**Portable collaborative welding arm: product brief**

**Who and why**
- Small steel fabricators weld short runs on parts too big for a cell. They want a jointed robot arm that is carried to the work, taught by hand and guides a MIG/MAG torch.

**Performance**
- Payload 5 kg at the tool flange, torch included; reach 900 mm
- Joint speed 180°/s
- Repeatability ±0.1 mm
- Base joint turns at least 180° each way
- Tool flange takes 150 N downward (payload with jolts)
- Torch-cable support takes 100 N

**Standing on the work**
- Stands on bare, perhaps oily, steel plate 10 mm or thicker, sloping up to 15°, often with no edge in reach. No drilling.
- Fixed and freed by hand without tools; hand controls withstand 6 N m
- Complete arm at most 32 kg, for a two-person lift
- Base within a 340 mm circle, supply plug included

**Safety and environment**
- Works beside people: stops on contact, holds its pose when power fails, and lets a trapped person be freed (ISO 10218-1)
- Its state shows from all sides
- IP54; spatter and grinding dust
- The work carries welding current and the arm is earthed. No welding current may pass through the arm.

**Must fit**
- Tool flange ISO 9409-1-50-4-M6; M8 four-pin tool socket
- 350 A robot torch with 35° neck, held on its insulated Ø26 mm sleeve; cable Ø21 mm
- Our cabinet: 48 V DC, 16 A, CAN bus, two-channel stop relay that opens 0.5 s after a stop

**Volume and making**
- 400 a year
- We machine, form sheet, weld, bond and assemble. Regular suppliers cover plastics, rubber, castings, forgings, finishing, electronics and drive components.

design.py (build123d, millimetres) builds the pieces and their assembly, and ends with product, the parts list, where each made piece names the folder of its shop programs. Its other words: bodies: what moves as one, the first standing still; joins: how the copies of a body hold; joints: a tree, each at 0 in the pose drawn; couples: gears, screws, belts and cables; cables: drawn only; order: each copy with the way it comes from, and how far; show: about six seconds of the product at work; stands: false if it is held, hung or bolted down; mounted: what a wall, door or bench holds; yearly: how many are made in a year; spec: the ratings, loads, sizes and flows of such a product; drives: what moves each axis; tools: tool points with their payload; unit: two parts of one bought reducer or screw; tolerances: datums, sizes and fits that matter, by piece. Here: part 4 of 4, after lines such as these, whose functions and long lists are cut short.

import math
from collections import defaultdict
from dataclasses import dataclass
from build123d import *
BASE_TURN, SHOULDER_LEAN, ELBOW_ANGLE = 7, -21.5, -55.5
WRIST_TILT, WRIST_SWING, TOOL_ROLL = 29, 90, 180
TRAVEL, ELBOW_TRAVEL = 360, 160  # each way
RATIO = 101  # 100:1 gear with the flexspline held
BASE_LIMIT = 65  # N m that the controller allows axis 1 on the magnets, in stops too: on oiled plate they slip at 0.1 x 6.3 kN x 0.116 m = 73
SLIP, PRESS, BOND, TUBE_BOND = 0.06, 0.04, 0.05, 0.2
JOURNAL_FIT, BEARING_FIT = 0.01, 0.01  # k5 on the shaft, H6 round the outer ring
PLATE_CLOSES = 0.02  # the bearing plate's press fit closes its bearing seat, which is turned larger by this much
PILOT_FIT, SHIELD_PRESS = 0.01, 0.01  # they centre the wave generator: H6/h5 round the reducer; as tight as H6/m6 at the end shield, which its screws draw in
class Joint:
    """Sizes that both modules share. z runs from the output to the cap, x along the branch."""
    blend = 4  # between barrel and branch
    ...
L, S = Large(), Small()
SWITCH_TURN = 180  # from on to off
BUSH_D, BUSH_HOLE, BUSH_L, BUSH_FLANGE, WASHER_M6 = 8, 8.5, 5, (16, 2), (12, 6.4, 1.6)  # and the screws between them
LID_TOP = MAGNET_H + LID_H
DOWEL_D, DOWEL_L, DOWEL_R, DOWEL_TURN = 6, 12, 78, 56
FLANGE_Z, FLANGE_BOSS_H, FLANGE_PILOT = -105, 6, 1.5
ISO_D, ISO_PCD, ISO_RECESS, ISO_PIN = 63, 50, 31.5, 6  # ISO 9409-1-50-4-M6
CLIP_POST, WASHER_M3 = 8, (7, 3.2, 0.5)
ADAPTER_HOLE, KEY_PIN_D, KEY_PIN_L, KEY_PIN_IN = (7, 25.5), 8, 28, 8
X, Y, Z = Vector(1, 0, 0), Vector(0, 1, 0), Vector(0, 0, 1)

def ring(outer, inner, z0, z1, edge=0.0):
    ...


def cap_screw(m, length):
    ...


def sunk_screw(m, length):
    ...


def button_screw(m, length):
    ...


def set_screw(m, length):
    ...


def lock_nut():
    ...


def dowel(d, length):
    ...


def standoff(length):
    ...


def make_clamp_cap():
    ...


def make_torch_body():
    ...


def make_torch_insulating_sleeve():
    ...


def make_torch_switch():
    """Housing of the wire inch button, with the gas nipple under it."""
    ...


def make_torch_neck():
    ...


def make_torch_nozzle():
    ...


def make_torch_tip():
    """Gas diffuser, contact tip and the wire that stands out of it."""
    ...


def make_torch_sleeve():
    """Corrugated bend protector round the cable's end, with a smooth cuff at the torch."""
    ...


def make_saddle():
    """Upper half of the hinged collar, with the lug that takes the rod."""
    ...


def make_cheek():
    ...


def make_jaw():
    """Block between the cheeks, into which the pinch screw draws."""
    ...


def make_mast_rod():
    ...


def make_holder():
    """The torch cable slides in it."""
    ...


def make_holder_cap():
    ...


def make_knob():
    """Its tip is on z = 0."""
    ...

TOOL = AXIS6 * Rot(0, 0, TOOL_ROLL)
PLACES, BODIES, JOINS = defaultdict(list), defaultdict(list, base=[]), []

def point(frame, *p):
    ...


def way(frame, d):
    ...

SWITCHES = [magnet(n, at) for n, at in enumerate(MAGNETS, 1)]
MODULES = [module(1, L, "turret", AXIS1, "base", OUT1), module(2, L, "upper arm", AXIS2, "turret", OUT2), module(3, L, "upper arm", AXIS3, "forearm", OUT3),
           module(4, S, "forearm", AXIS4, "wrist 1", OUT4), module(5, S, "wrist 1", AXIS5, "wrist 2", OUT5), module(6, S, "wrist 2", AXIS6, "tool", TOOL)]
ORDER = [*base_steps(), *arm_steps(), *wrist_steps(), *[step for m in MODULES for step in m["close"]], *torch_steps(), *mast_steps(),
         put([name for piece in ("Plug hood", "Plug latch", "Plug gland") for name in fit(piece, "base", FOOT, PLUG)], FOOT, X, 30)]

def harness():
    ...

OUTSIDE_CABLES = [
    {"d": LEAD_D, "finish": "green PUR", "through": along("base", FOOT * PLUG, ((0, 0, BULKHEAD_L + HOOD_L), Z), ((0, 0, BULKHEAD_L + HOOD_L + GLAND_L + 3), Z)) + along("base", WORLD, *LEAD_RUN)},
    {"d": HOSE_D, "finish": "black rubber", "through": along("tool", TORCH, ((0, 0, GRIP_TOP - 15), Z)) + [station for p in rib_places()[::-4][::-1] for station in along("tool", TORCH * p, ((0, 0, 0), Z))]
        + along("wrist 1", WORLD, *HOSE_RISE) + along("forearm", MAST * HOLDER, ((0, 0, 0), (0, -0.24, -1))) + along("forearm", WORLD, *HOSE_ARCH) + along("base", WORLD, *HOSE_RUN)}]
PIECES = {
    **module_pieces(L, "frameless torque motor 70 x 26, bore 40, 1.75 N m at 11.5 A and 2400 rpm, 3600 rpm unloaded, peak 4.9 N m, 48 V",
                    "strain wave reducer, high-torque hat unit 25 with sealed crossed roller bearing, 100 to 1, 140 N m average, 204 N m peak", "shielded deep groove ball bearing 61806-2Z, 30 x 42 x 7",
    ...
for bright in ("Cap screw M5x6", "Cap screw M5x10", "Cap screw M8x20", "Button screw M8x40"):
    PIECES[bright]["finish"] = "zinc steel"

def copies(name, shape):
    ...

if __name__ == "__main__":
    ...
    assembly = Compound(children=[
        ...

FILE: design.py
        *copies("Clamp cap", make_clamp_cap()),  # Clamp cap
        *copies("Torch body", make_torch_body()),  # Torch body
        *copies("Torch switch", make_torch_switch()),  # Torch switch
        *copies("Torch neck", make_torch_neck()),  # Torch neck
        *copies("Torch nozzle", make_torch_nozzle()),  # Torch nozzle
        *copies("Torch tip", make_torch_tip()),  # Torch tip
        *copies("Torch cable sleeve", make_torch_sleeve()),  # Torch cable sleeve
        *copies("Torch insulating sleeve", make_torch_insulating_sleeve()),  # Torch insulating sleeve
        *copies("Saddle", make_saddle()),  # Saddle
        *copies("Cheek", make_cheek()),  # Cheek
        *copies("Jaw", make_jaw()),  # Jaw
        *copies("Mast rod", make_mast_rod()),  # Mast rod
        *copies("Knob", make_knob()),  # Knob
        *copies("Holder", make_holder()),  # Holder
        *copies("Holder cap", make_holder_cap()),  # Holder cap
        *copies("Handle pin", dowel(3, 16)),  # Handle pin
        *copies("Foot dowel", dowel(DOWEL_D, DOWEL_L)),  # Foot dowel
        *copies("Flange dowel", dowel(ISO_PIN, 12)),  # Flange dowel
        *copies("Bracket dowel", dowel(KEY_PIN_D, KEY_PIN_L)),  # Bracket dowel
        *copies("Lock nut M4", lock_nut()),  # Lock nut M4
        *copies("Washer M3", ring(*WASHER_M3[:2], 0, WASHER_M3[2])),  # Washer M3
        *copies("Washer M6", ring(*WASHER_M6[:2], 0, WASHER_M6[2])),  # Washer M6
        *copies("Set screw M2x6", set_screw(2, 6)),  # Set screw M2x6
        *copies("Standoff M3x8", standoff(CLIP_POST)),  # Standoff M3x8
        *copies("Standoff M3x15", standoff(Joint.post)),  # Standoff M3x15
        *copies("Standoff M3x35", standoff(S.standoff)),  # Standoff M3x35
        *copies("Standoff M3x40", standoff(L.standoff)),  # Standoff M3x40
        *copies("Sealing washer", ring(6, 3, 0, Joint.washer_t)),  # Sealing washer
        *copies("Button screw M8x40", button_screw(8, 40)),  # Button screw M8x40
        *copies("Cap screw M2x16", cap_screw(2, 16)),  # Cap screw M2x16
        *copies("Cap screw M2.5x25", cap_screw(2.5, 25)),  # Cap screw M2.5x25
        *copies("Cap screw M3x8", cap_screw(3, 8)),  # Cap screw M3x8
        *copies("Cap screw M3x10", cap_screw(3, 10)),  # Cap screw M3x10
        *copies("Cap screw M3x12", cap_screw(3, 12)),  # Cap screw M3x12
        *copies("Cap screw M3x20", cap_screw(3, 20)),  # Cap screw M3x20
        *copies("Cap screw M3x30", cap_screw(3, 30)),  # Cap screw M3x30
        *copies("Cap screw M4x20", cap_screw(4, 20)),  # Cap screw M4x20
        *copies("Cap screw M4x25", cap_screw(4, 25)),  # Cap screw M4x25
        *copies("Cap screw M5x6", cap_screw(5, 6)),  # Cap screw M5x6
        *copies("Cap screw M5x10", cap_screw(5, 10)),  # Cap screw M5x10
        *copies("Cap screw M5x25", cap_screw(5, 25)),  # Cap screw M5x25
        *copies("Cap screw M6x20", cap_screw(6, 20)),  # Cap screw M6x20
        *copies("Cap screw M6x40", cap_screw(6, 40)),  # Cap screw M6x40
        *copies("Cap screw M8x20", cap_screw(8, 20)),  # Cap screw M8x20
        *copies("Sunk screw M3x10", sunk_screw(3, 10)),  # Sunk screw M3x10
        *copies("Sunk screw M4x12", sunk_screw(4, 12)),  # Sunk screw M4x12
        *copies("Sunk screw M4x25", sunk_screw(4, 25)),  # Sunk screw M4x25
        *copies("Sunk screw M6x16", sunk_screw(6, 16)),  # Sunk screw M6x16
    ])

AXES = ("base", "shoulder", "elbow", "wrist tilt", "wrist swing", "tool roll")
POSE = (BASE_TURN, SHOULDER_LEAN, ELBOW_ANGLE + 180, WRIST_TILT, WRIST_SWING, TOOL_ROLL - 180)  # from each axis's zero
CHAIN = ("base", "turret", "upper arm", "forearm", "wrist 1", "wrist 2", "tool")

APPROACH, RETREAT = (17.6, 13.2, -27.8, -18.4, 11.8, -15.2), (-31.6, 3.3, -27, -23.8, 0.9, -3.3)
PARK = (-67, -20, 10, 0, 0, 0)
SEAM = [(27.6, 26.1, -20.2, -3.8, 19.5, -24.5), (17, 17.4, -10.5, 0.8, 18, -13.3), (3.6, 10.3, -3.4, 4.7, 15.3, 0.3), (-12, 6, 0.7, 8, 11, 15.8), (-28.1, 5.6, 1.6, 10.7, 5.9, 31.2)]


def move(pose, seconds, **more):
    return {"move": dict(zip(AXES, pose)), "seconds": seconds, **more}


def close_fits(j):
    """The seats that centre the wave generator, the bearing plate's press fit, and the seat that this fit closes."""
    def sized(*features):
        return {"features": [{"at": [0, 0, z], "d": round(d, 2), "size": size} for d, z, size in features]}

    return {f"{j.name} housing": sized((j.gear_d + PILOT_FIT, j.seat_z - 2, "JS6"), (j.plate_d, j.plate_z - 1, "H6"), (j.shield_bore, j.deck_z - 1, "JS6")),
            f"{j.name} end shield": sized((j.shield_bore + SHIELD_PRESS, j.deck_z - 1, "js6")),
            f"{j.name} bearing plate": sized((j.plate_d + PRESS, j.plate_z - 1, "js6"), (j.bearing_d + BEARING_FIT + PLATE_CLOSES, j.plate_z - 1, "JS6"))}


def hinge(name, on, moves, frame, **more):
    return {"name": name, "type": "hinge", "on": on, "moves": moves, "at": point(frame, 0, 0, 0), "axis": way(frame, Z), **more}


product = {
    "name": "Collaborative welding arm on a magnetic base",
    "yearly": 400,
    "pieces": PIECES,
    "bodies": BODIES,
    # Each joint's zero is measured on the bench, from its flange's pin to its branch's slot, and kept in its drive board.
    # Glue is retaining compound on round seats, epoxy in the tubes and the elbow and the gaskets' own adhesive.
    # Screws have medium thread-locker, but for the caps' screws: it would crack the PC-ABS, so they go in dry on their nylon washers
    "joins": JOINS,
    "tolerances": {**close_fits(L), **close_fits(S)},

    # The ranges are the controller's for the bare arm; with the torch cable on, the wrist turns about 180 degrees each way
    "joints": [*[hinge(name, CHAIN[k], CHAIN[k + 1], m["at"] * Pos(0, 0, m["size"].race_z), range=[-travel - POSE[k], travel - POSE[k]])
                 for k, (name, m) in enumerate(zip(AXES, MODULES)) for travel in [ELBOW_TRAVEL if name == "elbow" else TRAVEL]],
               *[hinge(name + " rotor", m["body"], f"rotor {n}", m["at"]) for n, (name, m) in enumerate(zip(AXES, MODULES), 1)],
               *[hinge(f"magnet {n}", "base", f"handle {n}", s["at"] * Pos(0, 0, LID_TOP - 4), range=[0, SWITCH_TURN], holds_by=s["lock"]) for n, s in enumerate(SWITCHES, 1)]],
    "couples": [{"follows": name + " rotor", "drive": name, "ratio": RATIO if m["body"] == CHAIN[k] else -RATIO, "between": m["gear"], "unit": True}
                for k, (name, m) in enumerate(zip(AXES, MODULES))],
    # Axes 1 to 3 reach 180 degrees a second at light load, and 140 at their rated torque
    "drives": [{"joint": name, "by": m["motor"], "rated": m["size"].rated, "peak": m["size"].peak, "speed": 180, "brake": True, **({"limit": BASE_LIMIT} if name == "base" else {})}
               for name, m in zip(AXES, MODULES)],
    "tools": [{"on": "Tool flange-1", "at": point(TOOL, 0, 0, FLANGE_Z), "payload_kg": 5}],
    # Motor bus, 48 V DC, limited to 16 A and fused in the cabinet: through the green lead and the foot's plug, then board to board by the red and black wires:
    #   2.5 mm2 as far as joint 3, whose board feeds the wrist's 0.75 mm2 through a fuse of 8 A; the wrist board has a fuse of 1 A. The cabinet's dump resistor
    #   lies on the arm's side of the contactor and holds the bus at 51 V; each drive board has a suppressor too.
    # Stop lines, the yellow pair, 48 V from the two channels of the cabinet's safety relay. No motor can feed them.
    #   Line A (fused 1 A) alone supplies each drive board's 12 V, 0.5 A (gate drivers of bridge and brake) and, from that, its 3.3 V, 0.2 A (controller, bus, encoder).
    #   Line B (fused 2 A) alone supplies the brake coils.
    # Emergency stop: the drives brake on the path; after 0.5 s the relay opens A, B and the contactor, whatever the software does. Either line closes all brakes;
    #   A and the contactor each take the motors' power. A key on the cabinet closes A and B without the contactor, to open one brake at a time and free a person.
    # Earth: the green lead's earth core ends on the plug's zinc housing, whose two screws bond it to bare threads in the foot. Magnets and torch are insulated from it.
    # Each motor (11.5 A, 16.5 A peak; wrist 3.4 A, 7 A peak): three orange wires to the bridge on its own drive board.
    # Each brake (24 V, pulsed from line B, opened one after the other; 0.3 A): blue pair to the brake switch on that board. Each encoder: grey lead to that board's serial port.
    #   At each start the drives push against the closed brakes, which finds a worn or a wrong one.
    # CAN bus: the violet pair, from the foot's plug through all six boards to the wrist board, which makes its own 24 V and 3.3 V from the motor bus.
    # Teaching buttons (a white and a black wire each) and tool socket (grey lead): to the wrist board, which also lights the ring.
    "cables": harness() + OUTSIDE_CABLES,
    "order": ORDER,
    "show": [move(APPROACH, 0.6), move(SEAM[0], 0.5), {"light": True, "seconds": 0.2}, *[move(pose, 0.65, steady=True) for pose in SEAM[1:]], move(RETREAT, 0.7),
             move(PARK, 0.8), {"move": {f"magnet {n}": SWITCH_TURN for n in (1, 2, 3)}, "seconds": 0.7}],
    "stands": False,
    # Nothing is bolted down: the three magnets hold on steel plate of 10 mm or more, with about 2 kN each
    "mounted": [f"Magnet body-{n}" for n in (1, 2, 3)],
    "spec": {"grams": 24500, "volts": 48, "ip": 54, "mates": [["Tool flange-1", "PCD 50"]],
             "loads": [{"on": "Tool flange-1", "newtons": 150, "way": [0, 0, -1]}, {"on": "Holder-1", "newtons": 100, "way": [0, 0, -1]}, {"joint": "magnet 1", "newton_metres": 6}]},
}
